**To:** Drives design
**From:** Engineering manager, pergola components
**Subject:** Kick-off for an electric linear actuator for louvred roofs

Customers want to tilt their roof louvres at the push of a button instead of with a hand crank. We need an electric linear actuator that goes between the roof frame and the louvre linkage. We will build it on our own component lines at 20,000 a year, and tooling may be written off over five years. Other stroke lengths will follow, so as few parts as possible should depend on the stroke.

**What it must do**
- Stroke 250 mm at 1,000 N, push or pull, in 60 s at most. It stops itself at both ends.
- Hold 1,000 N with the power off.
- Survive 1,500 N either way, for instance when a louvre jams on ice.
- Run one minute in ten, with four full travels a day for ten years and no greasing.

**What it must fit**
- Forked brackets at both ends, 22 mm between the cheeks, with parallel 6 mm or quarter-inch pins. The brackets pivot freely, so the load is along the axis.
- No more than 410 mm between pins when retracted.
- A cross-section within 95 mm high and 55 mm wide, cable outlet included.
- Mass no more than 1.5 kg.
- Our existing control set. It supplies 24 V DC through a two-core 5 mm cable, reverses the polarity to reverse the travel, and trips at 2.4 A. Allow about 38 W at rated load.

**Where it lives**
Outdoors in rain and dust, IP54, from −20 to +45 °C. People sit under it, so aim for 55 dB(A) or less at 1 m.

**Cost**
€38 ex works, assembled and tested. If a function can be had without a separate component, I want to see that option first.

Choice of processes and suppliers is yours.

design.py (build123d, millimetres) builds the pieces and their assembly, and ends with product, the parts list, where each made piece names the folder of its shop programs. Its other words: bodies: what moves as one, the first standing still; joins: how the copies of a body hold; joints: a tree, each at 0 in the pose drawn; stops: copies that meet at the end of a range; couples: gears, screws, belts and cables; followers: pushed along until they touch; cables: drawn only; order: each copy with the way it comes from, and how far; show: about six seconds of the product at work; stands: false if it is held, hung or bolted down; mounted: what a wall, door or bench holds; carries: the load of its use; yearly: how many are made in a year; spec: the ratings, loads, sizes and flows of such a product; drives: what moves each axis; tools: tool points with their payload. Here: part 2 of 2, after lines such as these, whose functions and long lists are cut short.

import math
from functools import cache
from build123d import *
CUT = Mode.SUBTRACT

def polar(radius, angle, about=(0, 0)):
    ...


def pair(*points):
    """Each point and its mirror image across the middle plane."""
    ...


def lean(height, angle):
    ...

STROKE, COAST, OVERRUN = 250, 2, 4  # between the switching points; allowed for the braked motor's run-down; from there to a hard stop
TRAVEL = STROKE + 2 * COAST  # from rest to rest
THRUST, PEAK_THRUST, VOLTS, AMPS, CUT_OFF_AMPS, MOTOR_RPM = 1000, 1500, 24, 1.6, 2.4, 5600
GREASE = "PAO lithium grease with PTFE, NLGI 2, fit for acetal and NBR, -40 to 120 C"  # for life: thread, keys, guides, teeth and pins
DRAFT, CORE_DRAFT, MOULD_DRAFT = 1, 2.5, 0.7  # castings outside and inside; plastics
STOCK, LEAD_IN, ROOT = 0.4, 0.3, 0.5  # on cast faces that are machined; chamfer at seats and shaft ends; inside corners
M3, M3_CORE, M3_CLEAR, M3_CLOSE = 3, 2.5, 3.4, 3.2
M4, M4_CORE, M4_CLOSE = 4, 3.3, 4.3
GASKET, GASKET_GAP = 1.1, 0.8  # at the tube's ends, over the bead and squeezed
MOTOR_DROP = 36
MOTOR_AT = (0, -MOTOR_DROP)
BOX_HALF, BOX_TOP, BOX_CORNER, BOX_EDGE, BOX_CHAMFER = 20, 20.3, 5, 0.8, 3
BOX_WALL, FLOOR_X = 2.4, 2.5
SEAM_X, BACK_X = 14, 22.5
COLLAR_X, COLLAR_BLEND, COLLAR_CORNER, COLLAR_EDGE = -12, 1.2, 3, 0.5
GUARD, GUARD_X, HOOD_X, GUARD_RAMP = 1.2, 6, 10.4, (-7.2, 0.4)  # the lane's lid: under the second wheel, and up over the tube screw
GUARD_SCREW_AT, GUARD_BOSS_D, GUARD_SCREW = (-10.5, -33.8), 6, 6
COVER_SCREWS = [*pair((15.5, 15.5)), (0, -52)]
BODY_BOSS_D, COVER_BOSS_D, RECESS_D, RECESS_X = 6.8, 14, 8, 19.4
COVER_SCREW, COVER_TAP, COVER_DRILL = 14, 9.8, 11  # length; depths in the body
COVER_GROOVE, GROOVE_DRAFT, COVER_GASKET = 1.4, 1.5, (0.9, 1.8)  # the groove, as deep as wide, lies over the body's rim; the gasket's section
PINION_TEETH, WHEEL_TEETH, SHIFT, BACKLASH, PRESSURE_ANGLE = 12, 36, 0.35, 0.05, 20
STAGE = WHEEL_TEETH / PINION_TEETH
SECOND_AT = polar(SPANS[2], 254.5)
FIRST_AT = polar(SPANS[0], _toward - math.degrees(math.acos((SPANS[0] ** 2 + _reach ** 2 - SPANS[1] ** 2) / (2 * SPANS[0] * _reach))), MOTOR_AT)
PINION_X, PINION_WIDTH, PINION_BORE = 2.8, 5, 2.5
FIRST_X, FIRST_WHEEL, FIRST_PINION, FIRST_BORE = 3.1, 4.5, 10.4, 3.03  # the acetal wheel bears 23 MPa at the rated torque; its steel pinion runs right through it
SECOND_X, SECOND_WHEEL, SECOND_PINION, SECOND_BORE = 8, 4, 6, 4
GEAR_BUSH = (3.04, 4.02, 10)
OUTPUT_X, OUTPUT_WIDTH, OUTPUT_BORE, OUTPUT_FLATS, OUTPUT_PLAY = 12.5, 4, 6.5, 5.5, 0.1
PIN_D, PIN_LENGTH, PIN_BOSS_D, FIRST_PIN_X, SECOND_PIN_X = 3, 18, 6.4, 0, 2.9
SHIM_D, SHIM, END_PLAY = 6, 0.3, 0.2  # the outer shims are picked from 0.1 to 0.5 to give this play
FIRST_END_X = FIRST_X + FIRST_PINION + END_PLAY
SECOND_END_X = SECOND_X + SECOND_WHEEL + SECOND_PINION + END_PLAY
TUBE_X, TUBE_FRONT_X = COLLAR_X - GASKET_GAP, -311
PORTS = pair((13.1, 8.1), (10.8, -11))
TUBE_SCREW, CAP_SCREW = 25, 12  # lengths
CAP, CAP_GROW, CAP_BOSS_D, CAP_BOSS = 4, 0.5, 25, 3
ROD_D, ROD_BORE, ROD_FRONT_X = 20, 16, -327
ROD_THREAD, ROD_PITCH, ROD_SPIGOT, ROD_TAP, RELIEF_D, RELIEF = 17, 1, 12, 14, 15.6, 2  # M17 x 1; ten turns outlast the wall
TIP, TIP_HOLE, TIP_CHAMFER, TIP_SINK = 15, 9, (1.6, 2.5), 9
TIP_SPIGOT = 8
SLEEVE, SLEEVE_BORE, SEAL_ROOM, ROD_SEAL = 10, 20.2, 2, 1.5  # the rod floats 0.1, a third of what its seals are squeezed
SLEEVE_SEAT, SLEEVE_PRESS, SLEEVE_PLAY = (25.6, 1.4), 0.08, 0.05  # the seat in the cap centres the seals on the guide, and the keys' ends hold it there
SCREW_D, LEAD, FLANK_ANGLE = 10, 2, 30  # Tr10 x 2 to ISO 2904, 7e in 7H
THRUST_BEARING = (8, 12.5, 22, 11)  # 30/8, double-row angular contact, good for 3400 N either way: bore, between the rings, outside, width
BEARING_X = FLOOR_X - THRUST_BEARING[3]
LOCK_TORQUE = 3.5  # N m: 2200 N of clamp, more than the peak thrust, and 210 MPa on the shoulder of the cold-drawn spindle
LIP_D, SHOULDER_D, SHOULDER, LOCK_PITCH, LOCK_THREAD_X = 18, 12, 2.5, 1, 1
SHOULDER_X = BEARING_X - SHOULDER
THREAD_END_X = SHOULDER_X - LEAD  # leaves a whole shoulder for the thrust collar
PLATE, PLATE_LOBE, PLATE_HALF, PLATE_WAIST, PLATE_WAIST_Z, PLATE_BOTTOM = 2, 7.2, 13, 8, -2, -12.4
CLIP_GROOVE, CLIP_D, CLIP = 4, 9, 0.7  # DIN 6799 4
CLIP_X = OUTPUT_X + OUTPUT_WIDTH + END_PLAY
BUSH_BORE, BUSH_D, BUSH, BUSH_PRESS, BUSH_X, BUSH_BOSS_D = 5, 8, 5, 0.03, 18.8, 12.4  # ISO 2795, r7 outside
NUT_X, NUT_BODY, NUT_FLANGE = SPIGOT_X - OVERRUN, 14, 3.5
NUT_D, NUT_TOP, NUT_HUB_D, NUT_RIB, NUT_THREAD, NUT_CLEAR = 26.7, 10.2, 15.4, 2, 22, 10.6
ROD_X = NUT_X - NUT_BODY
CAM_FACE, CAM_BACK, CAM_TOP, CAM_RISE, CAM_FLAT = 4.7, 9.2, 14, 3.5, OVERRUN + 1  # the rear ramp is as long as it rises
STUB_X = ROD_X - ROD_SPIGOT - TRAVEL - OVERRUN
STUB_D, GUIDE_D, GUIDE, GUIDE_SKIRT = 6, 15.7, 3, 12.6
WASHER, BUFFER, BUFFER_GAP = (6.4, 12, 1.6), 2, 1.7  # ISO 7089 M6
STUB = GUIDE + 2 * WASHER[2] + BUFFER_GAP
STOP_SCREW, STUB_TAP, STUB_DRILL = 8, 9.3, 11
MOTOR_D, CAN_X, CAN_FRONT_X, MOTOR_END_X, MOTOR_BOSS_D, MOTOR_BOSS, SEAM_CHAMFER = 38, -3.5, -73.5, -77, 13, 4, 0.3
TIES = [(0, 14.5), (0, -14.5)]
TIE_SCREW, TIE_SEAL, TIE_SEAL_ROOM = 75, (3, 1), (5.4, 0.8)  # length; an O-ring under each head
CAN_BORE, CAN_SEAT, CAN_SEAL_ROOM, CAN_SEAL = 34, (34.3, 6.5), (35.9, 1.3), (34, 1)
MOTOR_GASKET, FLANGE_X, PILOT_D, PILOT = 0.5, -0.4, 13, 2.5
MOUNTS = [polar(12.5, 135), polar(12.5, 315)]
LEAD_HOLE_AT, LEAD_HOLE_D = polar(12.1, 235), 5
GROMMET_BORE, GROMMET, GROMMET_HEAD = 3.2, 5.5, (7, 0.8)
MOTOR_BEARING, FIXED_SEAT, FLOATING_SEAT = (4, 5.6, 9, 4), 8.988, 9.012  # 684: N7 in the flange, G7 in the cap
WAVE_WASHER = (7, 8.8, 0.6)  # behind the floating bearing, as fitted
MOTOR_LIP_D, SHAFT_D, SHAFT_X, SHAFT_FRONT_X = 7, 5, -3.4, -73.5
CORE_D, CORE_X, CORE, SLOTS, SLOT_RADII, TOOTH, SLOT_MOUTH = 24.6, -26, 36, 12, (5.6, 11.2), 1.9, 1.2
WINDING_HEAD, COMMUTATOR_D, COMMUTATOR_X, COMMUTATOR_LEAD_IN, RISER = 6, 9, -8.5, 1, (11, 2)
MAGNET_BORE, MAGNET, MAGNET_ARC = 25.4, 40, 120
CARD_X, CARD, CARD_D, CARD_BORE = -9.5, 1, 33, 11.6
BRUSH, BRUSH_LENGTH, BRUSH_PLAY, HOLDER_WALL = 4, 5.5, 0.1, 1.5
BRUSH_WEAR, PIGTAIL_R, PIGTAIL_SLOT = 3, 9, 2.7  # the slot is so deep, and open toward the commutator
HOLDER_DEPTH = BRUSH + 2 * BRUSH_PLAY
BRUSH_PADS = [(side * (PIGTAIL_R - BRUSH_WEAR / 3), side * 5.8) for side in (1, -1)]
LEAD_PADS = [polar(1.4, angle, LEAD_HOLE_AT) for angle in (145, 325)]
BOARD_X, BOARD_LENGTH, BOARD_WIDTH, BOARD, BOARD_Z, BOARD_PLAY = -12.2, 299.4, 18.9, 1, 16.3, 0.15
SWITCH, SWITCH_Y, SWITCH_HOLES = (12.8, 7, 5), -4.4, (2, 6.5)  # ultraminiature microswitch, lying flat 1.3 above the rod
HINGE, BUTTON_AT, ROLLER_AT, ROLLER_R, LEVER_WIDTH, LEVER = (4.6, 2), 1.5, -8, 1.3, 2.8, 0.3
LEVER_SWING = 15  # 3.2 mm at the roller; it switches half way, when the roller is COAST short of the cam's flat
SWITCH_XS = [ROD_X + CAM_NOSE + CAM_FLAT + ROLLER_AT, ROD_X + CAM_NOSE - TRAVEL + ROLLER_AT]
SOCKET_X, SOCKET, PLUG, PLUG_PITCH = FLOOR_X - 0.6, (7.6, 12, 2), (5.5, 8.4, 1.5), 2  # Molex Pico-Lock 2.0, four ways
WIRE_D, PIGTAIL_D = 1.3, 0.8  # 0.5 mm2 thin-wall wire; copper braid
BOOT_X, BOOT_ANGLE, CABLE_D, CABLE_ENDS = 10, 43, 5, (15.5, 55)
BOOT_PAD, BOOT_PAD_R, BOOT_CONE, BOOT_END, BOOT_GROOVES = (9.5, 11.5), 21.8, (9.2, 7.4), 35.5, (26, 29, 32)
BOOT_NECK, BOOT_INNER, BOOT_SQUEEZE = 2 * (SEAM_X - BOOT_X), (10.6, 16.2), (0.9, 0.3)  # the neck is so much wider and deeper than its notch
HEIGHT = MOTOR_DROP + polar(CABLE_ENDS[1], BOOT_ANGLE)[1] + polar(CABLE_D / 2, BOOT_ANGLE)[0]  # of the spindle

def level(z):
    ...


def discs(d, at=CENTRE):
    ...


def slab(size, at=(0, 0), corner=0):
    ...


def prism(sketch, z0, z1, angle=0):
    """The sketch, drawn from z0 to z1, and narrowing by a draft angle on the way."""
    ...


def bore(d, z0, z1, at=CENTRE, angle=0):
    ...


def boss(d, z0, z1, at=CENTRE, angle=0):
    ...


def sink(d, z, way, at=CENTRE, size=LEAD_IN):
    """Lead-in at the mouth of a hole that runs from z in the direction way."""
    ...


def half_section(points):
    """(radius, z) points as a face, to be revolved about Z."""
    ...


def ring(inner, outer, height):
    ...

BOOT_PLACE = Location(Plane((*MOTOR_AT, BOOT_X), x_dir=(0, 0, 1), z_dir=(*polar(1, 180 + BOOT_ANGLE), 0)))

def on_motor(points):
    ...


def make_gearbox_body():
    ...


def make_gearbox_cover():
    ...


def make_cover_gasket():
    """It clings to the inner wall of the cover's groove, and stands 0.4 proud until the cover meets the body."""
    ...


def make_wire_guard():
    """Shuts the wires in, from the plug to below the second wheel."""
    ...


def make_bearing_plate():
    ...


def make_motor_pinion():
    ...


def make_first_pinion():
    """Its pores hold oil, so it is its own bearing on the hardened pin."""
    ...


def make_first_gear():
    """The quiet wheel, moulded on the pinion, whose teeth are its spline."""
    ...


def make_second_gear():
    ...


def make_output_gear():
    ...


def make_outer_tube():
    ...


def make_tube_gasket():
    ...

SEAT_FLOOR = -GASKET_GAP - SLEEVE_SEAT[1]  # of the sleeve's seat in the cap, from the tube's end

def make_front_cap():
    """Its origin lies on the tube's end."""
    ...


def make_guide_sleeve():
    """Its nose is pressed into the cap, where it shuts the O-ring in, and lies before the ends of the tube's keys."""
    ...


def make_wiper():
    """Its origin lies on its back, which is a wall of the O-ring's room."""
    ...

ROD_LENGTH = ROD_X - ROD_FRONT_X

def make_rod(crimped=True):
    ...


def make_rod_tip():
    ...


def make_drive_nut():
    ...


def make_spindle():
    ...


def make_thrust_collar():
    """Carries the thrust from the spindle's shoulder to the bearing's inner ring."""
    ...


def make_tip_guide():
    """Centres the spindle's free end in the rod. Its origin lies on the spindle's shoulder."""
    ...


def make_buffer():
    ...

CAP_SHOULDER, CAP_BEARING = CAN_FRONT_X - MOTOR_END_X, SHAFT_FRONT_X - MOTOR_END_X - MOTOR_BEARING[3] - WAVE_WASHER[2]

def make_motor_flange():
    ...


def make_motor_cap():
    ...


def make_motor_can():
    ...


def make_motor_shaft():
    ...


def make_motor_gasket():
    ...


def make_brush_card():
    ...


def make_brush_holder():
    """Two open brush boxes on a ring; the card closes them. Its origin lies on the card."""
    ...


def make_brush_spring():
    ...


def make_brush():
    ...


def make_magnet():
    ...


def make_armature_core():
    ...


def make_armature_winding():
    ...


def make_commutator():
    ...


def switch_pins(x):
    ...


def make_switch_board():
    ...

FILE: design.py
def make_limit_switch():
    """Stands on the board, with terminals bent down through it."""
    length, height, thick = SWITCH
    top, low = SWITCH_Y + height, (thick - LEVER_WIDTH) / 2
    with BuildPart() as part:
        add(prism(slab((length, height), (0, SWITCH_Y + height / 2), 0.5), 0, thick))
        bore(SWITCH_HOLES[0], 0, thick, pair((SWITCH_HOLES[1] / 2, SWITCH_Y + 2)))
        add(prism(slab((2.4, 3.4), (HINGE[0], top)), low - 0.1, thick - low + 0.1), mode=CUT)
        add(prism(slab((2, 3.4), (BUTTON_AT, top)), low - 0.1, thick - low + 0.1), mode=CUT)
        for x, y in switch_pins(0):
            add(prism(slab((0.6, 0.8), (x, y)), -BOARD - 0.3, thick / 2))
            add(prism(slab((0.6, 2), (x, y + 0.6)), thick / 2, thick / 2 + 0.8))
    return part.part


def make_switch_lever():
    """Hinged lever with a formed roller and the button under it, drawn fully pressed."""
    low, back = (SWITCH[2] - LEVER_WIDTH) / 2, CAM_FACE - ROLLER_R
    with BuildPart() as part:
        with BuildSketch(level(low)):
            with Locations((ROLLER_AT, back)):
                Circle(ROLLER_R)
                Rectangle(2 * ROLLER_R, ROLLER_R, align=(Align.CENTER, Align.MAX), mode=CUT)
            add(slab((HINGE[0] - ROLLER_AT + ROLLER_R, LEVER), ((HINGE[0] + ROLLER_AT - ROLLER_R) / 2, back - LEVER / 2)))
            add(slab((LEVER, back - HINGE[1]), (HINGE[0], (back + HINGE[1]) / 2)))
            add(discs(1.4, [HINGE]))
            add(slab((1.2, 1.8), (BUTTON_AT, back - 1)))
        extrude(amount=LEVER_WIDTH)
    return part.part


def make_socket():
    """Its origin lies on the board, under its mouth."""
    with BuildPart() as part:
        add(prism(slab(SOCKET[:2], (SOCKET[0] / 2, 0)), 0, SOCKET[2]))
        add(prism(slab((PLUG[0] - 1.5, PLUG[1]), ((PLUG[0] - 1.5) / 2, 0)), 0.25, 0.25 + PLUG[2]), mode=CUT)
        add(prism(slab((PLUG[0] - 1.5, 1), ((PLUG[0] - 1.5) / 2, 2)), 0.25, SOCKET[2]), mode=CUT)
    return part.part


def make_plug():
    with BuildPart() as part:
        add(prism(slab(PLUG[:2], (PLUG[0] / 2 - 1.5, 0)), 0.25, 0.25 + PLUG[2]))
        add(prism(slab((PLUG[0], 1), (PLUG[0] / 2 - 1.5, 2)), 0.25, SOCKET[2]))  # key
        add(prism(slab((1.5, PLUG[1] + 2), (-0.75, 0)), 0.05, SOCKET[2]))
    return part.part


def make_cable():
    """Along its own Z, measured from the motor's axis."""
    with BuildPart() as part:
        boss(CABLE_D, *CABLE_ENDS)
    return part.part


def make_cable_boot():
    """Moulded on the cable. Its neck lies in the body's notch, between a pad outside and a flange inside."""
    wall = (BOX_HALF - BOX_WALL - lean(BOOT_NECK / 2, CORE_DRAFT), BOX_HALF - lean(BOOT_NECK / 2, DRAFT))

    def band(inner, outer, width, start, end):
        with BuildPart() as block:
            with BuildSketch(Plane.YZ.offset(start)):
                add(discs(2 * outer) - discs(2 * inner))
                add(slab((width, outer + 1), (0, (outer + 1) / 2)), mode=Mode.INTERSECT)
            extrude(amount=end - start)
        return block.part

    def cone_r(z):
        return (BOOT_CONE[0] + (BOOT_CONE[1] - BOOT_CONE[0]) * (z - BOOT_PAD_R) / (BOOT_END - BOOT_PAD_R)) / 2

    grooves = [point for z in BOOT_GROOVES for point in ((cone_r(z), z - 0.6), (cone_r(z) - 0.4, z - 0.3), (cone_r(z) - 0.4, z + 0.3), (cone_r(z + 1), z + 0.6))]
    with BuildPart() as part:
        add(band(wall[1], BOOT_PAD_R, BOOT_PAD[1], -BOOT_PAD[0] / 2, BOOT_NECK / 2))
        add(band(BOX_HALF + LEAD_IN, BOOT_PAD_R, BOOT_PAD[1], BOOT_NECK / 2, BOOT_PAD[0] / 2))  # the cover's edge goes in behind it
        add(band(*wall, BOOT_NECK + BOOT_SQUEEZE[0], -BOOT_NECK / 2 - BOOT_SQUEEZE[1], BOOT_NECK / 2))
        add(band(BOOT_INNER[1], wall[0], BOOT_INNER[0], -BOOT_PAD[0] / 2, BOOT_NECK / 2))
        revolve(half_section([(0, BOOT_PAD_R - 1), (BOOT_CONE[0] / 2, BOOT_PAD_R - 1), (BOOT_CONE[0] / 2, BOOT_PAD_R), *grooves,
                              (cone_r(BOOT_END), BOOT_END - 0.4), (cone_r(BOOT_END) - 0.4, BOOT_END), (0, BOOT_END)]), Axis.Z)
        bore(CABLE_D, *CABLE_ENDS)
    return part.part


# ================================================================ standard parts
def make_screw(d, length, head_d, head, collar_d=0):
    """Pan head with a cross recess; some have a collar."""
    rim = 0.7 if collar_d else 0
    with BuildPart() as part:
        with BuildSketch(Plane.XZ):
            with BuildLine():
                under = [(collar_d / 2, 0), (collar_d / 2, rim), (head_d / 2, rim)] if collar_d else [(head_d / 2, 0)]
                Polyline((0.28 * head_d, head), (0, head), (0, -length), (0.38 * d, -length), (d / 2, 0.12 * d - length), (d / 2, 0), *under, (head_d / 2, 0.45 * head))
                TangentArc((head_d / 2, 0.45 * head), (0.28 * head_d, head), tangent=(-0.1, 1))
            make_face()
        revolve(axis=Axis.Z)
        with BuildPart(mode=CUT):
            for size in ((d, 0.22 * d), (0.22 * d, d)):
                add(prism(slab(size), head, 0.3 * head))
            add(prism(discs(d), head, 0.3 * head, 28), mode=Mode.INTERSECT)
    return part.part


def make_bearing(sizes, outer):
    inner, between, outside, width = sizes
    if not outer:
        return ring(inner, between, width)
    with BuildPart() as part:
        add(ring(between + 0.1, outside, width))
        chamfer(part.edges().filter_by(GeomType.CIRCLE).group_by(SortBy.RADIUS)[-1], LEAD_IN)
    return part.part


def make_pin(d, length):
    with BuildPart() as part:
        boss(d, 0, length)
        chamfer(part.edges().filter_by(GeomType.CIRCLE), d / 10)
    return part.part


def make_locknut():
    with BuildPart() as part:
        with BuildSketch():
            RegularPolygon(6.5, 6, major_radius=False)
        extrude(amount=4)
        revolve(half_section([(4, 0), (6, 0), (7.6, 0.8), (7.6, 3.2), (6, 4), (4, 4)]), Axis.Z, mode=Mode.INTERSECT)
    return part.part


def make_clip():
    with BuildPart() as part:
        add(ring(CLIP_GROOVE, CLIP_D, CLIP))
        add(prism(slab((CLIP_D / 2, 3.3), (CLIP_D / 4, 0)), 0, CLIP), mode=CUT)
    return part.part


def make_grommet():
    with BuildPart() as part:
        boss(GROMMET_HEAD[0], 0, GROMMET_HEAD[1])
        boss(LEAD_HOLE_D + 0.2, 0, -GROMMET)
        bore(GROMMET_BORE, GROMMET_HEAD[1], -GROMMET)
        sink(GROMMET_BORE, GROMMET_HEAD[1], -1, size=0.6)
    return part.part


def make_o_ring(inner, cord):
    with BuildPart() as part:
        Torus((inner + cord) / 2, cord / 2)
    return part.part


# ================================================================ places
def at(x, point=(0, 0), turn=0, back=False):
    """Lays a piece's Z along the spindle at station x; back turns it end for end."""
    return Location(Plane.YZ.shift_origin((0, 0, HEIGHT))) * Pos(*point, x) * Rot(0, 180 * back, 0) * Rot(0, 0, turn)


def spot(x, point=(0, 0)):
    return [x, point[0], HEIGHT + point[1]]


def under_board(x, lift=0):
    """Things on the board hang from it, with their X toward the cap."""
    return Location(Plane(spot(x, (0, BOARD_Z + lift)), x_dir=(-1, 0, 0), z_dir=(0, 0, -1)))


def meshed(wheel_at, wheel_turn, pinion_at):
    """The turn of a pinion at which its teeth stand in the gaps of its wheel."""
    line = math.degrees(math.atan2(pinion_at[1] - wheel_at[1], pinion_at[0] - wheel_at[0]))
    return line + 180 - 180 / PINION_TEETH - (wheel_turn - line) * STAGE


SECOND_TURN = meshed((0, 0), 0, SECOND_AT)
FIRST_TURN = meshed(SECOND_AT, SECOND_TURN, FIRST_AT)
PINION_TURN = meshed(FIRST_AT, FIRST_TURN, MOTOR_AT)
HOLDER_X = CARD_X - CARD
BRUSH_X = HOLDER_X - HOLDER_DEPTH / 2
LEVER_FREE = Pos(*HINGE) * Rot(0, 0, -LEVER_SWING) * Pos(-HINGE[0], -HINGE[1])

if __name__ == "__main__":
    tube_gasket, pin, shim, washer = make_tube_gasket(), make_pin(PIN_D, PIN_LENGTH), ring(PIN_D, SHIM_D, SHIM), ring(*WASHER)
    motor_inner, motor_outer = (make_bearing(MOTOR_BEARING, outer) for outer in (False, True))
    motor_places = [at(SHAFT_X, MOTOR_AT), at(SHAFT_FRONT_X - MOTOR_BEARING[3], MOTOR_AT)]
    cover_screw, tie_screw = make_screw(M4, COVER_SCREW, 7, 2.6), make_screw(M3, TIE_SCREW, 5.6, 2.4, 8)
    tube_screw, cap_screw, motor_screw, holder_screw = (make_screw(M3, length, 5.6, 2.4) for length in (TUBE_SCREW, CAP_SCREW, 8, 10))
    switch, lever, magnet, brush, spring, can_seal = make_limit_switch(), make_switch_lever(), make_magnet(), make_brush(), make_brush_spring(), make_o_ring(*CAN_SEAL)
    assembly = Compound(children=[
        at(0) * make_gearbox_body(),  # Gearbox body-1
        at(0) * make_gearbox_cover(),  # Gearbox cover-1
        at(SEAM_X - (COVER_GASKET[1] - COVER_GROOVE) / 2) * make_cover_gasket(),  # Cover gasket-1
        *[at(RECESS_X, point) * cover_screw for point in COVER_SCREWS],  # Cover screw
        at(BUSH_X) * ring(BUSH_BORE, BUSH_D + BUSH_PRESS, BUSH),  # Tail bush-1
        at(BEARING_X) * make_bearing(THRUST_BEARING, True),  # Spindle bearing outer-1
        at(BEARING_X) * make_bearing(THRUST_BEARING, False),  # Spindle bearing inner-1
        at(FLOOR_X) * make_bearing_plate(),  # Bearing plate-1
        *[at(FLOOR_X + PLATE, point) * tube_screw for point in PORTS],  # Tube screw
        at(FIRST_PIN_X, FIRST_AT) * pin,  # Gear pin-1
        at(SECOND_PIN_X, SECOND_AT) * pin,  # Gear pin-2
        *[at(x, point) * shim for x, point in ((FIRST_X - SHIM, FIRST_AT), (SECOND_X - SHIM, SECOND_AT), (FIRST_END_X, FIRST_AT), (SECOND_END_X, SECOND_AT))],  # Shim
        at(FIRST_X, FIRST_AT, FIRST_TURN) * make_first_gear(),  # First gear-1
        at(FIRST_X, FIRST_AT, FIRST_TURN) * make_first_pinion(),  # First pinion-1
        at(SECOND_X, SECOND_AT, SECOND_TURN) * make_second_gear(),  # Second gear-1
        at(SECOND_X, SECOND_AT) * ring(*GEAR_BUSH),  # Gear bush-1
        at(OUTPUT_X) * make_output_gear(),  # Output gear-1
        at(CLIP_X + 0.02, turn=90) * make_clip(),  # Gear clip-1
        at(0) * make_spindle(),  # Spindle-1
        at(SHOULDER_X) * make_thrust_collar(),  # Thrust collar-1
        at(FLOOR_X) * make_locknut(),  # Locknut-1
        at(STUB_X) * make_tip_guide(),  # Tip guide-1
        *[at(x) * washer for x in (STUB_X - GUIDE - WASHER[2], STUB_X - STUB)],  # Stop washer
        at(STUB_X - GUIDE - WASHER[2] - (BUFFER + BUFFER_GAP) / 2) * make_buffer(),  # Buffer-1
        at(STUB_X - STUB, back=True) * make_screw(M4, STOP_SCREW, 8, 3.1),  # Stop screw-1
        at(ROD_X) * make_drive_nut(),  # Drive nut-1
        at(ROD_FRONT_X) * make_rod(),  # Rod-1
        at(ROD_FRONT_X) * make_rod_tip(),  # Rod tip-1
        at(TUBE_FRONT_X) * make_outer_tube(),  # Outer tube-1
        at(COLLAR_X, back=True) * tube_gasket,  # Tube gasket-1
        at(TUBE_FRONT_X - GASKET_GAP) * tube_gasket,  # Tube gasket-2
        at(TUBE_FRONT_X - SLEEVE_PLAY) * make_guide_sleeve(),  # Guide sleeve-1
        at(TUBE_FRONT_X + SEAT_FLOOR - SEAL_ROOM / 2) * make_o_ring(ROD_D, ROD_SEAL),  # Rod seal-1
        at(TUBE_FRONT_X + SEAT_FLOOR - SEAL_ROOM) * make_wiper(),  # Wiper-1
        at(TUBE_FRONT_X) * make_front_cap(),  # Front cap-1
        *[at(TUBE_FRONT_X - CAP, point, back=True) * cap_screw for point in PORTS],  # Cap screw
        under_board(BOARD_X, BOARD) * make_switch_board(),  # Switch board-1
        *[under_board(x) * switch for x in SWITCH_XS],  # Limit switch
        under_board(SWITCH_XS[0]) * lever,  # Switch lever-1
        under_board(SWITCH_XS[1]) * LEVER_FREE * lever,  # Switch lever-2
        under_board(SOCKET_X) * make_socket(),  # Socket-1
        under_board(SOCKET_X) * make_plug(),  # Plug-1
        at(0) * make_wire_guard(),  # Wire guard-1
        at(GUARD_X + GUARD, GUARD_SCREW_AT) * make_screw(M3, GUARD_SCREW, 5.6, 2.4),  # Guard screw-1
        at((FLANGE_X - MOTOR_GASKET) / 2, MOTOR_AT) * make_motor_gasket(),  # Motor gasket-1
        at(FLANGE_X, MOTOR_AT) * make_motor_flange(),  # Motor flange-1
        *[at(FLOOR_X, point) * motor_screw for point in on_motor(MOUNTS)],  # Motor screw
        at(FLOOR_X, *on_motor([LEAD_HOLE_AT])) * make_grommet(),  # Grommet-1
        at(CAN_FRONT_X, MOTOR_AT) * make_motor_can(),  # Motor can-1
        *[at(x, MOTOR_AT) * can_seal for x in (CAN_X - CAN_SEAL_ROOM[1] / 2, CAN_FRONT_X + CAN_SEAL_ROOM[1] / 2)],  # Can seal
        at(MOTOR_END_X, MOTOR_AT) * make_motor_cap(),  # Motor cap-1
        *[at(MOTOR_END_X + TIE_SEAL_ROOM[1] / 2, point) * make_o_ring(*TIE_SEAL) for point in on_motor(TIES)],  # Tie seal
        *[at(MOTOR_END_X, point, back=True) * tie_screw for point in on_motor(TIES)],  # Tie screw
        *[at(CORE_X - (CORE + MAGNET) / 2, MOTOR_AT, turn - MAGNET_ARC / 2) * magnet for turn in (0, 180)],  # Magnet
        *[place * motor_outer for place in motor_places],  # Motor bearing outer
        *[place * motor_inner for place in motor_places],  # Motor bearing inner
        at(MOTOR_END_X + CAP_BEARING, MOTOR_AT) * ring(*WAVE_WASHER),  # Wave washer-1
        at(0, MOTOR_AT) * make_motor_shaft(),  # Motor shaft-1
        at(CORE_X, MOTOR_AT) * make_armature_core(),  # Armature core-1
        at(CORE_X, MOTOR_AT) * make_armature_winding(),  # Armature winding-1
        at(COMMUTATOR_X, MOTOR_AT) * make_commutator(),  # Commutator-1
        at(PINION_X, MOTOR_AT, PINION_TURN) * make_motor_pinion(),  # Motor pinion-1
        at(HOLDER_X, MOTOR_AT) * make_brush_card(),  # Brush card-1
        at(HOLDER_X, MOTOR_AT) * make_brush_holder(),  # Brush holder-1
        *[at(HOLDER_X - HOLDER_DEPTH - HOLDER_WALL, point, back=True) * holder_screw for point in on_motor(MOUNTS)],  # Holder screw
        *[at(HOLDER_X - BRUSH_PLAY, MOTOR_AT, turn) * brush for turn in (0, 180)],  # Brush
        *[at(BRUSH_X, MOTOR_AT, turn) * Pos(COMMUTATOR_D / 2 + BRUSH_LENGTH) * Rot(0, 90, 0) * spring for turn in (0, 180)],  # Brush spring
        at(0) * BOOT_PLACE * make_cable_boot(),  # Cable boot-1
        at(0) * BOOT_PLACE * make_cable(),  # Cable-1
    ])


def wire(corners, d, finish):
    """A lead through corners (x, y, z from the spindle), each of them rounded."""
    points = [Vector(spot(x, (y, z))) for x, y, z in corners]
    ways = [(b - a).normalized() for a, b in zip(points, points[1:])]
    through = [(points[0], ways[0])]
    for corner, before, after in zip(points[1:], ways, ways[1:]):
        run = lean(3.2 * d, before.get_angle(after) / 2)
        through += [(corner - before * run, before), (corner + after * run, after)]
    through.append((points[-1], ways[-1]))
    return {"d": d, "finish": finish, "through": [["frame", list(point), list(way)] for point, way in through]}


def from_plug(way):
    """From one of the plug's four ways over the tube screw and down the lane, under the wire guard."""
    y, z = PLUG_PITCH * (way - 1.5), BOARD_Z - SOCKET[2] / 2
    lane, layer = (-16.4, -15.1)[way // 2], 1.4 * (way % 2)
    return [(SOCKET_X + 1.5, y, z), (8 + layer, y, z), (8 + layer, lane, 6 - way // 2), (8 + layer, lane, 1), (3.3 + layer, lane, -7), (3.3 + layer, lane, -29.5)]


def supply_core(way):
    x = BOOT_X + 1.6 * (way - 0.5)
    return from_plug(way) + [(x, -16, -37), *[(x, *polar(r, 180 + BOOT_ANGLE, MOTOR_AT)) for r in (10, CABLE_ENDS[0])]]


def motor_lead(way):
    x, pad = 6.4 + 1.4 * (way - 2), on_motor(LEAD_PADS)[way - 2]
    hole = [(a + b) / 2 for a, b in zip(pad, *on_motor([LEAD_HOLE_AT]))]
    return from_plug(way) + [(x, -14.8, -38), (x, *hole), (FLOOR_X - GROMMET - 1, *hole), (CARD_X + 1, *pad), (HOLDER_X, *pad)]


def pigtail(pad):
    side, (y, z) = math.copysign(1, pad[0]), on_motor([pad])[0]
    return [(BRUSH_X, side * PIGTAIL_R, side * BRUSH / 2 - MOTOR_DROP), (BRUSH_X, y, z), (HOLDER_X + CARD / 2, y, z)]


def made(folder, material, finish, **more):
    return {"folder": folder, "material": material, "finish": finish, **more}


def thread(male, d, pitch, z0, z1, point=(0, 0)):
    return {"male": male, "d": d, "pitch": pitch, "from": [*point, z0], "to": [*point, z1]}


def copies(name, count):
    return [f"{name}-{n + 1}" for n in range(count)]


def put(*names, way, travel, **more):
    return {"put": list(names), "from": way, "travel": travel, **more}


def hinge(name, point, x=0):
    return {"name": name, "type": "hinge", "on": "frame", "moves": name, "at": spot(x, point), "axis": BACK}


def switch_hinge(name, x, swing):
    return {"name": name, "type": "hinge", "on": "frame", "moves": name, "at": spot(x - HINGE[0], (HINGE[1], BOARD_Z - SWITCH[2] / 2)), "axis": UP, "range": swing}


FRONT, BACK, UP, DOWN = [-1, 0, 0], [1, 0, 0], [0, 0, 1], [0, 0, -1]
GREY, GREY_RUBBER, STAINLESS = "#9a9a9a paint", "#8a8a8a rubber", "stainless steel"
ARMATURE = "wound armature for a 38 mm DC motor, 24 V 1.6 A 5600 rpm"
MICROSWITCH = "ultraminiature changeover microswitch with roller lever, 5 A 30 V DC"
SPINDLE_BEARING = "double-row angular contact ball bearing 30/8-2RS, 8x22x11"
CONNECTOR = "Molex Pico-Lock 2.0 four-way connector, 6.5 A"
TIP_POINT = spot(ROD_FRONT_X - TIP + TIP_HOLE)

product = {
    "name": "Electric linear actuator for a pergola roof, 24 V, 1000 N, 250 mm",
    "yearly": 20000,
    "pieces": {
        "Gearbox body": made("gearbox_body", "aluminium A380", GREY),
        "Gearbox cover": made("gearbox_cover", "aluminium A380", GREY),
        "Cover gasket": made("cover_gasket", "rubber NBR", "black rubber"),
        "Bearing plate": made("bearing_plate", "steel C45", "blackened steel"),
        "Motor pinion": made("motor_pinion", "brass C360", "brass"),
        "First gear": made("first_gear", "acetal (POM)", "white plastic"),
        "First pinion": made("first_pinion", "sintered steel", "steel"),
        "Wire guard": made("wire_guard", "PA6-GF30", "black plastic"),
        "Second gear": made("second_gear", "sintered steel", "blackened steel"),
        "Output gear": made("output_gear", "sintered steel", "blackened steel"),
        "Spindle": made("spindle", "steel C45", "steel", threads=[
            thread(True, SCREW_D, LEAD, STUB_X, THREAD_END_X), thread(True, THRUST_BEARING[0], LOCK_PITCH, OUTPUT_X, LOCK_THREAD_X)]),
        "Thrust collar": made("thrust_collar", "steel C45", "blackened steel"),
        "Tip guide": made("tip_guide", "acetal (POM)", "white plastic"),
        "Buffer": made("buffer", "rubber NBR", "black rubber"),
        "Drive nut": made("drive_nut", "acetal (POM)", "white plastic", threads=[
            thread(False, SCREW_D, LEAD, NUT_BODY, NUT_BODY - NUT_THREAD), thread(True, ROD_THREAD, ROD_PITCH, -ROD_SPIGOT, -RELIEF)]),
        "Rod": made("rod", "stainless steel 304", STAINLESS, set=True, threads=[
            thread(False, ROD_THREAD, ROD_PITCH, 0, ROD_TAP), thread(False, ROD_THREAD, ROD_PITCH, ROD_LENGTH - RELIEF, ROD_LENGTH - ROD_TAP)]),
        "Rod tip": made("rod_tip", "stainless steel 304", STAINLESS, threads=[thread(True, ROD_THREAD, ROD_PITCH, TIP_SPIGOT, RELIEF)]),
        "Outer tube": made("outer_tube", "aluminium 6063-T6", "#9a9a9a anodised aluminium"),
        "Tube gasket": made("tube_gasket", "rubber NBR", GREY_RUBBER),
        "Front cap": made("front_cap", "PA6-GF30", "#9a9a9a plastic"),
        "Guide sleeve": made("guide_sleeve", "acetal (POM)", "white plastic"),
        "Wiper": made("wiper", "rubber NBR", GREY_RUBBER),
        "Switch board": made("switch_board", "FR4", "green"),
        "Motor gasket": made("motor_gasket", "rubber NBR", GREY_RUBBER),
        "Motor flange": made("motor_flange", "zinc", GREY),
        "Motor can": made("motor_can", "mild steel S235", GREY),
        "Motor cap": made("motor_cap", "zinc", GREY),
        "Motor shaft": made("motor_shaft", "stainless steel 420", STAINLESS),
        "Brush card": made("brush_card", "FR4", "green"),
        "Brush holder": made("brush_holder", "PA6-GF30", "black plastic"),
        "Brush spring": made("brush_spring", "stainless steel 304", STAINLESS),
        "Cable boot": made("cable_boot", "TPU", "black rubber"),
        "Cable": {"bought": "two-core PVC cable 2 x 0.5 mm2, 5 mm", "material": "PVC", "finish": "black rubber", "grams": 2},
        "Armature core": {"bought": ARMATURE, "material": "electrical steel M400-50A", "finish": "steel", "grams": 75},
        "Armature winding": {"bought": ARMATURE, "material": "copper", "finish": "copper", "grams": 45},
        "Commutator": {"bought": ARMATURE, "material": "copper", "finish": "copper", "grams": 3},
        "Magnet": {"bought": "ferrite arc magnet 34 x 25.4 x 40 for a DC motor stator", "material": "ferrite", "finish": "dark grey plastic", "grams": 26},
        "Brush": {"bought": "copper-graphite brush 4 x 4 with pigtail", "material": "graphite", "finish": "dark grey plastic", "grams": 0.4},
        "Limit switch": {"bought": MICROSWITCH, "material": "PBT-GF30", "finish": "black plastic", "grams": 0.7},
        "Switch lever": {"bought": MICROSWITCH, "material": "stainless steel 304", "finish": STAINLESS, "grams": 0.1},
        "Socket": {"bought": CONNECTOR, "material": "PA6", "finish": "black plastic", "grams": 0.3},
        "Plug": {"bought": CONNECTOR, "material": "PA6", "finish": "white plastic", "grams": 0.2},

        "Spindle bearing outer": {"bought": SPINDLE_BEARING, "material": "bearing steel 100Cr6", "finish": "steel", "grams": 14},
        "Spindle bearing inner": {"bought": SPINDLE_BEARING, "material": "bearing steel 100Cr6", "finish": "steel", "grams": 6},
        "Motor bearing outer": {"bought": "BEARING 684"},
        "Motor bearing inner": {"bought": "BEARING 684"},
        "Wave washer": {"bought": "wave spring washer for a 684 bearing, 7x8.8, 1.2 free, 5 N at 0.6", "material": "spring steel", "finish": "steel", "grams": 0.02},
        "Tail bush": {"bought": "ISO 2795 sintered bronze bush 5x8x5", "material": "sintered bronze", "finish": "bronze", "grams": 1},
        "Gear bush": {"bought": "thin-wall bronze bush 3x4x10", "material": "phosphor bronze", "finish": "bronze", "grams": 0.5},
        "Grommet": {"bought": "rubber sleeve grommet for a 5 mm hole", "material": "rubber NBR", "finish": "black rubber", "grams": 0.1},
        "Gear pin": {"bought": f"ISO 8734 hardened dowel pin {PIN_D}x{PIN_LENGTH}", "material": "stainless steel 420", "finish": STAINLESS, "grams": 1},
        "Shim": {"bought": "DIN 988 shim washer 3x6x0.3", "material": "spring steel", "finish": "steel", "grams": 0.05},
        "Gear clip": {"bought": f"DIN6799 {CLIP_GROOVE}"},
        "Locknut": {"bought": "ISO4035 M8x1"},
        "Stop washer": {"bought": "ISO7089 M6"},
        "Stop screw": {"bought": f"ISO7045 M4x{STOP_SCREW}"},
        "Tube screw": {"bought": f"ISO7045 M3x{TUBE_SCREW}"},
        "Cap screw": {"bought": f"pan head sealing screw M3x{CAP_SCREW} with an O-ring in its head", "material": "stainless steel 304", "finish": STAINLESS, "grams": 0.9,
                      "threads": [thread(True, M3, 0.5, 0, -CAP_SCREW)]},
        "Motor screw": {"bought": "ISO7045 M3x8"},
        "Guard screw": {"bought": f"ISO7045 M3x{GUARD_SCREW}"},
        "Holder screw": {"bought": "ISO7045 M3x10"},
        "Cover screw": {"bought": f"JIS B1111 pan head screw M4x{COVER_SCREW}", "material": "stainless steel 304", "finish": STAINLESS, "grams": 1.8,
                        "threads": [thread(True, M4, 0.7, 0, -COVER_SCREW)]},
        "Tie screw": {"bought": f"pan head screw with collar M3x{TIE_SCREW}", "material": "stainless steel 304", "finish": STAINLESS, "grams": 4.5,
                      "threads": [thread(True, M3, 0.5, 20 - TIE_SCREW, -TIE_SCREW)]},
        "Rod seal": {"bought": f"ORING {ROD_D}x{ROD_SEAL}"},
        "Tie seal": {"bought": f"ORING {TIE_SEAL[0]}x{TIE_SEAL[1]}"},
        "Can seal": {"bought": f"ORING {CAN_SEAL[0]}x{CAN_SEAL[1]}"},
    },
    "bodies": {
        "frame": ["Gearbox body-1"],
        "rod": ["Drive nut-1", "Rod-1", "Rod tip-1"],
        "spindle": ["Spindle-1", "Thrust collar-1", "Spindle bearing inner-1", "Locknut-1", "Output gear-1", "Gear clip-1", "Tip guide-1", *copies("Stop washer", 2), "Buffer-1", "Stop screw-1"],
        "second gear": ["Second gear-1", "Gear bush-1"],
        "first gear": ["First gear-1", "First pinion-1"],
        "rotor": ["Motor shaft-1", "Armature core-1", "Armature winding-1", "Commutator-1", *copies("Motor bearing inner", 2), "Motor pinion-1"],
        "closed switch": ["Switch lever-1"],
        "open switch": ["Switch lever-2"],
    },
    "joins": [
        *[[pin, "Gearbox body-1", "press"] for pin in copies("Gear pin", 2)],
        ["Tail bush-1", "Gearbox cover-1", "press"],
        ["Gear bush-1", "Second gear-1", "press"],
        ["Grommet-1", "Gearbox body-1", "press"],
        ["First gear-1", "First pinion-1", "overmould"],
        ["Rod-1", "Drive nut-1", "crimp"],
        ["Guide sleeve-1", "Front cap-1", "press"],
        # Thread-locking compound holds the threads that turn, and seals the tip's; the other screws get it too, unlisted
        *[[piece, "Spindle-1", "glue"] for piece in ("Locknut-1", "Stop screw-1")],
        ["Rod tip-1", "Rod-1", "glue"],
        ["Motor bearing outer-1", "Motor flange-1", "press"],
        *[[piece, "Motor shaft-1", "press"] for piece in ("Armature core-1", "Commutator-1", "Motor pinion-1")],
        *[[magnet, "Motor can-1", "glue"] for magnet in copies("Magnet", 2)],
        *[[part, "Switch board-1", "solder"] for part in (*copies("Limit switch", 2), "Socket-1")],
        ["Cable boot-1", "Cable-1", "overmould"],
    ],
    "joints": [
        {"name": "stroke", "type": "slide", "on": "frame", "moves": "rod", "at": spot(TUBE_FRONT_X), "axis": FRONT, "range": [-OVERRUN, TRAVEL + OVERRUN]},
        hinge("spindle", (0, 0), BEARING_X + THRUST_BEARING[3] / 2),
        hinge("second gear", SECOND_AT, SECOND_X + SECOND_WHEEL),
        hinge("first gear", FIRST_AT, FIRST_X + FIRST_WHEEL),
        hinge("rotor", MOTOR_AT, CORE_X - CORE / 2),
        switch_hinge("closed switch", SWITCH_XS[0], [0, LEVER_SWING]),
        switch_hinge("open switch", SWITCH_XS[1], [-LEVER_SWING, 0]),
    ],
    "stops": [
        {"joint": "stroke", "at": -OVERRUN, "between": ["Drive nut-1", "Gearbox body-1"]},
        {"joint": "stroke", "at": TRAVEL + OVERRUN, "between": ["Drive nut-1", "Tip guide-1"]},
    ],
    "couples": [
        {"follows": "spindle", "drive": "stroke", "ratio": 360 / LEAD, "between": ["Spindle-1", "Drive nut-1"]},
        {"follows": "second gear", "drive": "spindle", "ratio": -STAGE, "between": ["Second gear-1", "Output gear-1"]},
        {"follows": "first gear", "drive": "second gear", "ratio": -STAGE, "between": ["First pinion-1", "Second gear-1"]},
        {"follows": "rotor", "drive": "first gear", "ratio": -STAGE, "between": ["Motor pinion-1", "First gear-1"]},
    ],
    "followers": [
        {"joint": "closed switch", "between": ["Switch lever-1", "Drive nut-1"], "toward": 1},
        {"joint": "open switch", "between": ["Switch lever-2", "Drive nut-1"], "toward": 1},
    ],
    # 0.05 N m x 27 x 0.78 through the gears gives 1.05 N m; the greased thread takes 0.7 to 0.9 N m for 1000 N (friction 0.08 to 0.12); duty 10%.
    # The peak is what the cut-off current gives. The speed is the unloaded one; at 1000 N it falls to 5 mm/s.
    "drives": [{"joint": "stroke", "by": ["Magnet-1", "Armature core-1"], "rated": THRUST, "peak": PEAK_THRUST,
                "speed": round(MOTOR_RPM / STAGE ** 3 * LEAD / 60, 1)}],
    "tools": [{"on": "Rod tip-1", "at": TIP_POINT, "payload_kg": THRUST / 10}],
    # Supply: one rail, 24 V DC from the pergola's control set, which reverses it to reverse the rod, cuts it to stop, and trips at 2.4 A.
    # Motor (1.6 A rated, 5 A stalled): cable cores to plug ways 3 and 4, ways 1 and 2 to the brush card, pigtails to the brushes.
    # Limit switches (5 A): in series on the switch board between ways 4 and 1, each bridged by a rectifier, so that each stops one direction.
    # A tripped switch changes over and shorts the motor through a second rectifier, which stops the rod within 0.3 mm.
    # The spindle locks itself, so there is no brake; nor is there an encoder or a fan.
    "cables": [
        wire(supply_core(0), WIRE_D, "brown plastic"),
        wire(supply_core(1), WIRE_D, "blue plastic"),
        wire(motor_lead(2), WIRE_D, "black plastic"),
        wire(motor_lead(3), WIRE_D, "red plastic"),
        *[wire(pigtail(pad), PIGTAIL_D, "copper") for pad in BRUSH_PADS],
    ],
    "order": [
        {"put": ["Gearbox body-1"]},
        put("Spindle bearing outer-1", "Spindle bearing inner-1", way=BACK, travel=35),
        put(*copies("Gear pin", 2), way=BACK, travel=20),
        put("Tube gasket-1", way=FRONT, travel=10),
        {"group": "screw", "steps": [{"put": ["Spindle-1"]}, put("Thrust collar-1", way=BACK, travel=40)]},
        put("@screw", way=FRONT, travel=45),
        put("Locknut-1", way=BACK, travel=25, newton_metres=LOCK_TORQUE),
        put("Drive nut-1", way=FRONT, travel=300, grease=GREASE),  # 3 g on the whole thread, and in the forks
        *[put(piece, way=FRONT, travel=15) for piece in ("Tip guide-1", "Stop washer-1", "Buffer-1", "Stop washer-2", "Stop screw-1")],
        put("Rod-1", way=FRONT, travel=290),  # screwed to the nut's shoulder, at whatever angle that gives, and crimped
        put("Rod tip-1", way=FRONT, travel=20),  # screwed home, then back by less than half a turn, until its hole is in line with the nut's forks
        {"group": "tube", "steps": [
            {"group": "board", "steps": [
                {"put": ["Switch board-1"]},
                *[put(f"Limit switch-{n}", f"Switch lever-{n}", way=DOWN, travel=10) for n in (1, 2)],
                put("Socket-1", way=DOWN, travel=10)]},
            {"put": ["Outer tube-1"]},
            put("@board", way=BACK, travel=305)]},
        put("@tube", way=FRONT, travel=335, grease=GREASE),  # on the keys
        put("Bearing plate-1", way=BACK, travel=25),
        put(*copies("Tube screw", 4), way=BACK, travel=45),
        {"group": "cap", "steps": [
            {"put": ["Front cap-1"]},
            *[put(piece, way=BACK, travel=15) for piece in ("Wiper-1", "Rod seal-1", "Guide sleeve-1", "Tube gasket-2")]]},
        put("@cap", way=FRONT, travel=50, grease=GREASE),  # in the sleeve and the seals
        put(*copies("Cap screw", 4), way=FRONT, travel=45),
        {"group": "motor", "steps": [
            {"put": ["Motor flange-1"]},
            put("Motor bearing outer-1", "Motor bearing inner-1", way=FRONT, travel=12),
            put("Can seal-1", way=FRONT, travel=10),
            {"group": "brush gear", "steps": [
                {"put": ["Brush holder-1"]},
                put(*copies("Brush", 2), way=BACK, travel=10),  # into the open boxes, against a mandrel in the bore
                put(*copies("Brush spring", 2), way=BACK, travel=10),
                put("Brush card-1", way=BACK, travel=10)]},
            put("@brush gear", way=FRONT, travel=10),
            put(*copies("Holder screw", 2), way=FRONT, travel=15),
            {"group": "armature", "steps": [
                {"put": ["Motor shaft-1"]},
                put("Armature core-1", "Armature winding-1", "Commutator-1", way=FRONT, travel=75)]},
            # A fork holds the brushes back by their pigtails; a tube through the pilot backs the bearing's inner ring
            put("@armature", way=FRONT, travel=35),
            # The shaft's far end stands on an anvil for each of these two, so that no press force crosses a bearing's balls
            put("Motor pinion-1", way=BACK, travel=10),
            put("Motor bearing outer-2", "Motor bearing inner-2", way=FRONT, travel=12),
            {"group": "stator", "steps": [{"put": ["Motor can-1"]}, put(*copies("Magnet", 2), way=FRONT, travel=55)]},
            put("@stator", way=FRONT, travel=80),
            {"group": "end cap", "steps": [
                {"put": ["Motor cap-1"]},
                put("Wave washer-1", way=BACK, travel=12),
                put("Can seal-2", way=BACK, travel=10)]},
            put("@end cap", way=FRONT, travel=15),
            put(*copies("Tie seal", 2), way=FRONT, travel=8),
            put(*copies("Tie screw", 2), way=FRONT, travel=85),
            put("Motor gasket-1", way=BACK, travel=12)]},
        put("@motor", way=FRONT, travel=20),
        put(*copies("Motor screw", 2), way=BACK, travel=30),
        put("Grommet-1", way=BACK, travel=20),
        # The boot is moulded on the cable, not slid over it
        {"group": "lead", "steps": [{"put": ["Cable-1"]}, put("Cable boot-1", way=[0, *polar(1, 180 + BOOT_ANGLE)], travel=45)]},
        put("@lead", way=BACK, travel=15),
        put("Plug-1", way=BACK, travel=20),
        put("Wire guard-1", way=BACK, travel=20),
        put("Guard screw-1", way=BACK, travel=20),
        put("Shim-1", "Shim-2", way=BACK, travel=20),
        # The wheel is moulded on its pinion, not slid over it
        {"group": "compound gear", "steps": [{"put": ["First pinion-1"]}, put("First gear-1", way=FRONT, travel=8)]},
        put("@compound gear", way=BACK, travel=22, grease=GREASE),  # 4 g in all, on the pins, shims and teeth of the three stages
        {"group": "bushed gear", "steps": [{"put": ["Second gear-1"]}, put("Gear bush-1", way=FRONT, travel=12)]},
        put("@bushed gear", way=BACK, travel=20, grease=GREASE),
        put("Output gear-1", way=BACK, travel=15, grease=GREASE),
        put("Gear clip-1", way=DOWN, travel=10),
        put("Shim-3", "Shim-4", way=BACK, travel=12),
        {"group": "cover", "steps": [{"put": ["Gearbox cover-1"]}, put("Tail bush-1", way=FRONT, travel=12), put("Cover gasket-1", way=FRONT, travel=12)]},
        put("@cover", way=BACK, travel=15),
        put(*copies("Cover screw", 3), way=BACK, travel=40),
    ],
    "show": [{"move": {"stroke": TRAVEL}, "seconds": 3, "steady": True}, {"move": {"stroke": 0}, "seconds": 3, "steady": True}],
    "carries": [{"on": ["Rod tip-1"], "newtons": THRUST, "way": BACK}],
    "stands": False,
    "mounted": ["Gearbox cover-1"],
    "spec": {"grams": 1500, "volts": VOLTS, "watts": round(VOLTS * AMPS), "ip": 54,
             "loads": [{"on": "Rod tip-1", "newtons": PEAK_THRUST, "way": way, "at": TIP_POINT} for way in (FRONT, BACK)]},
}
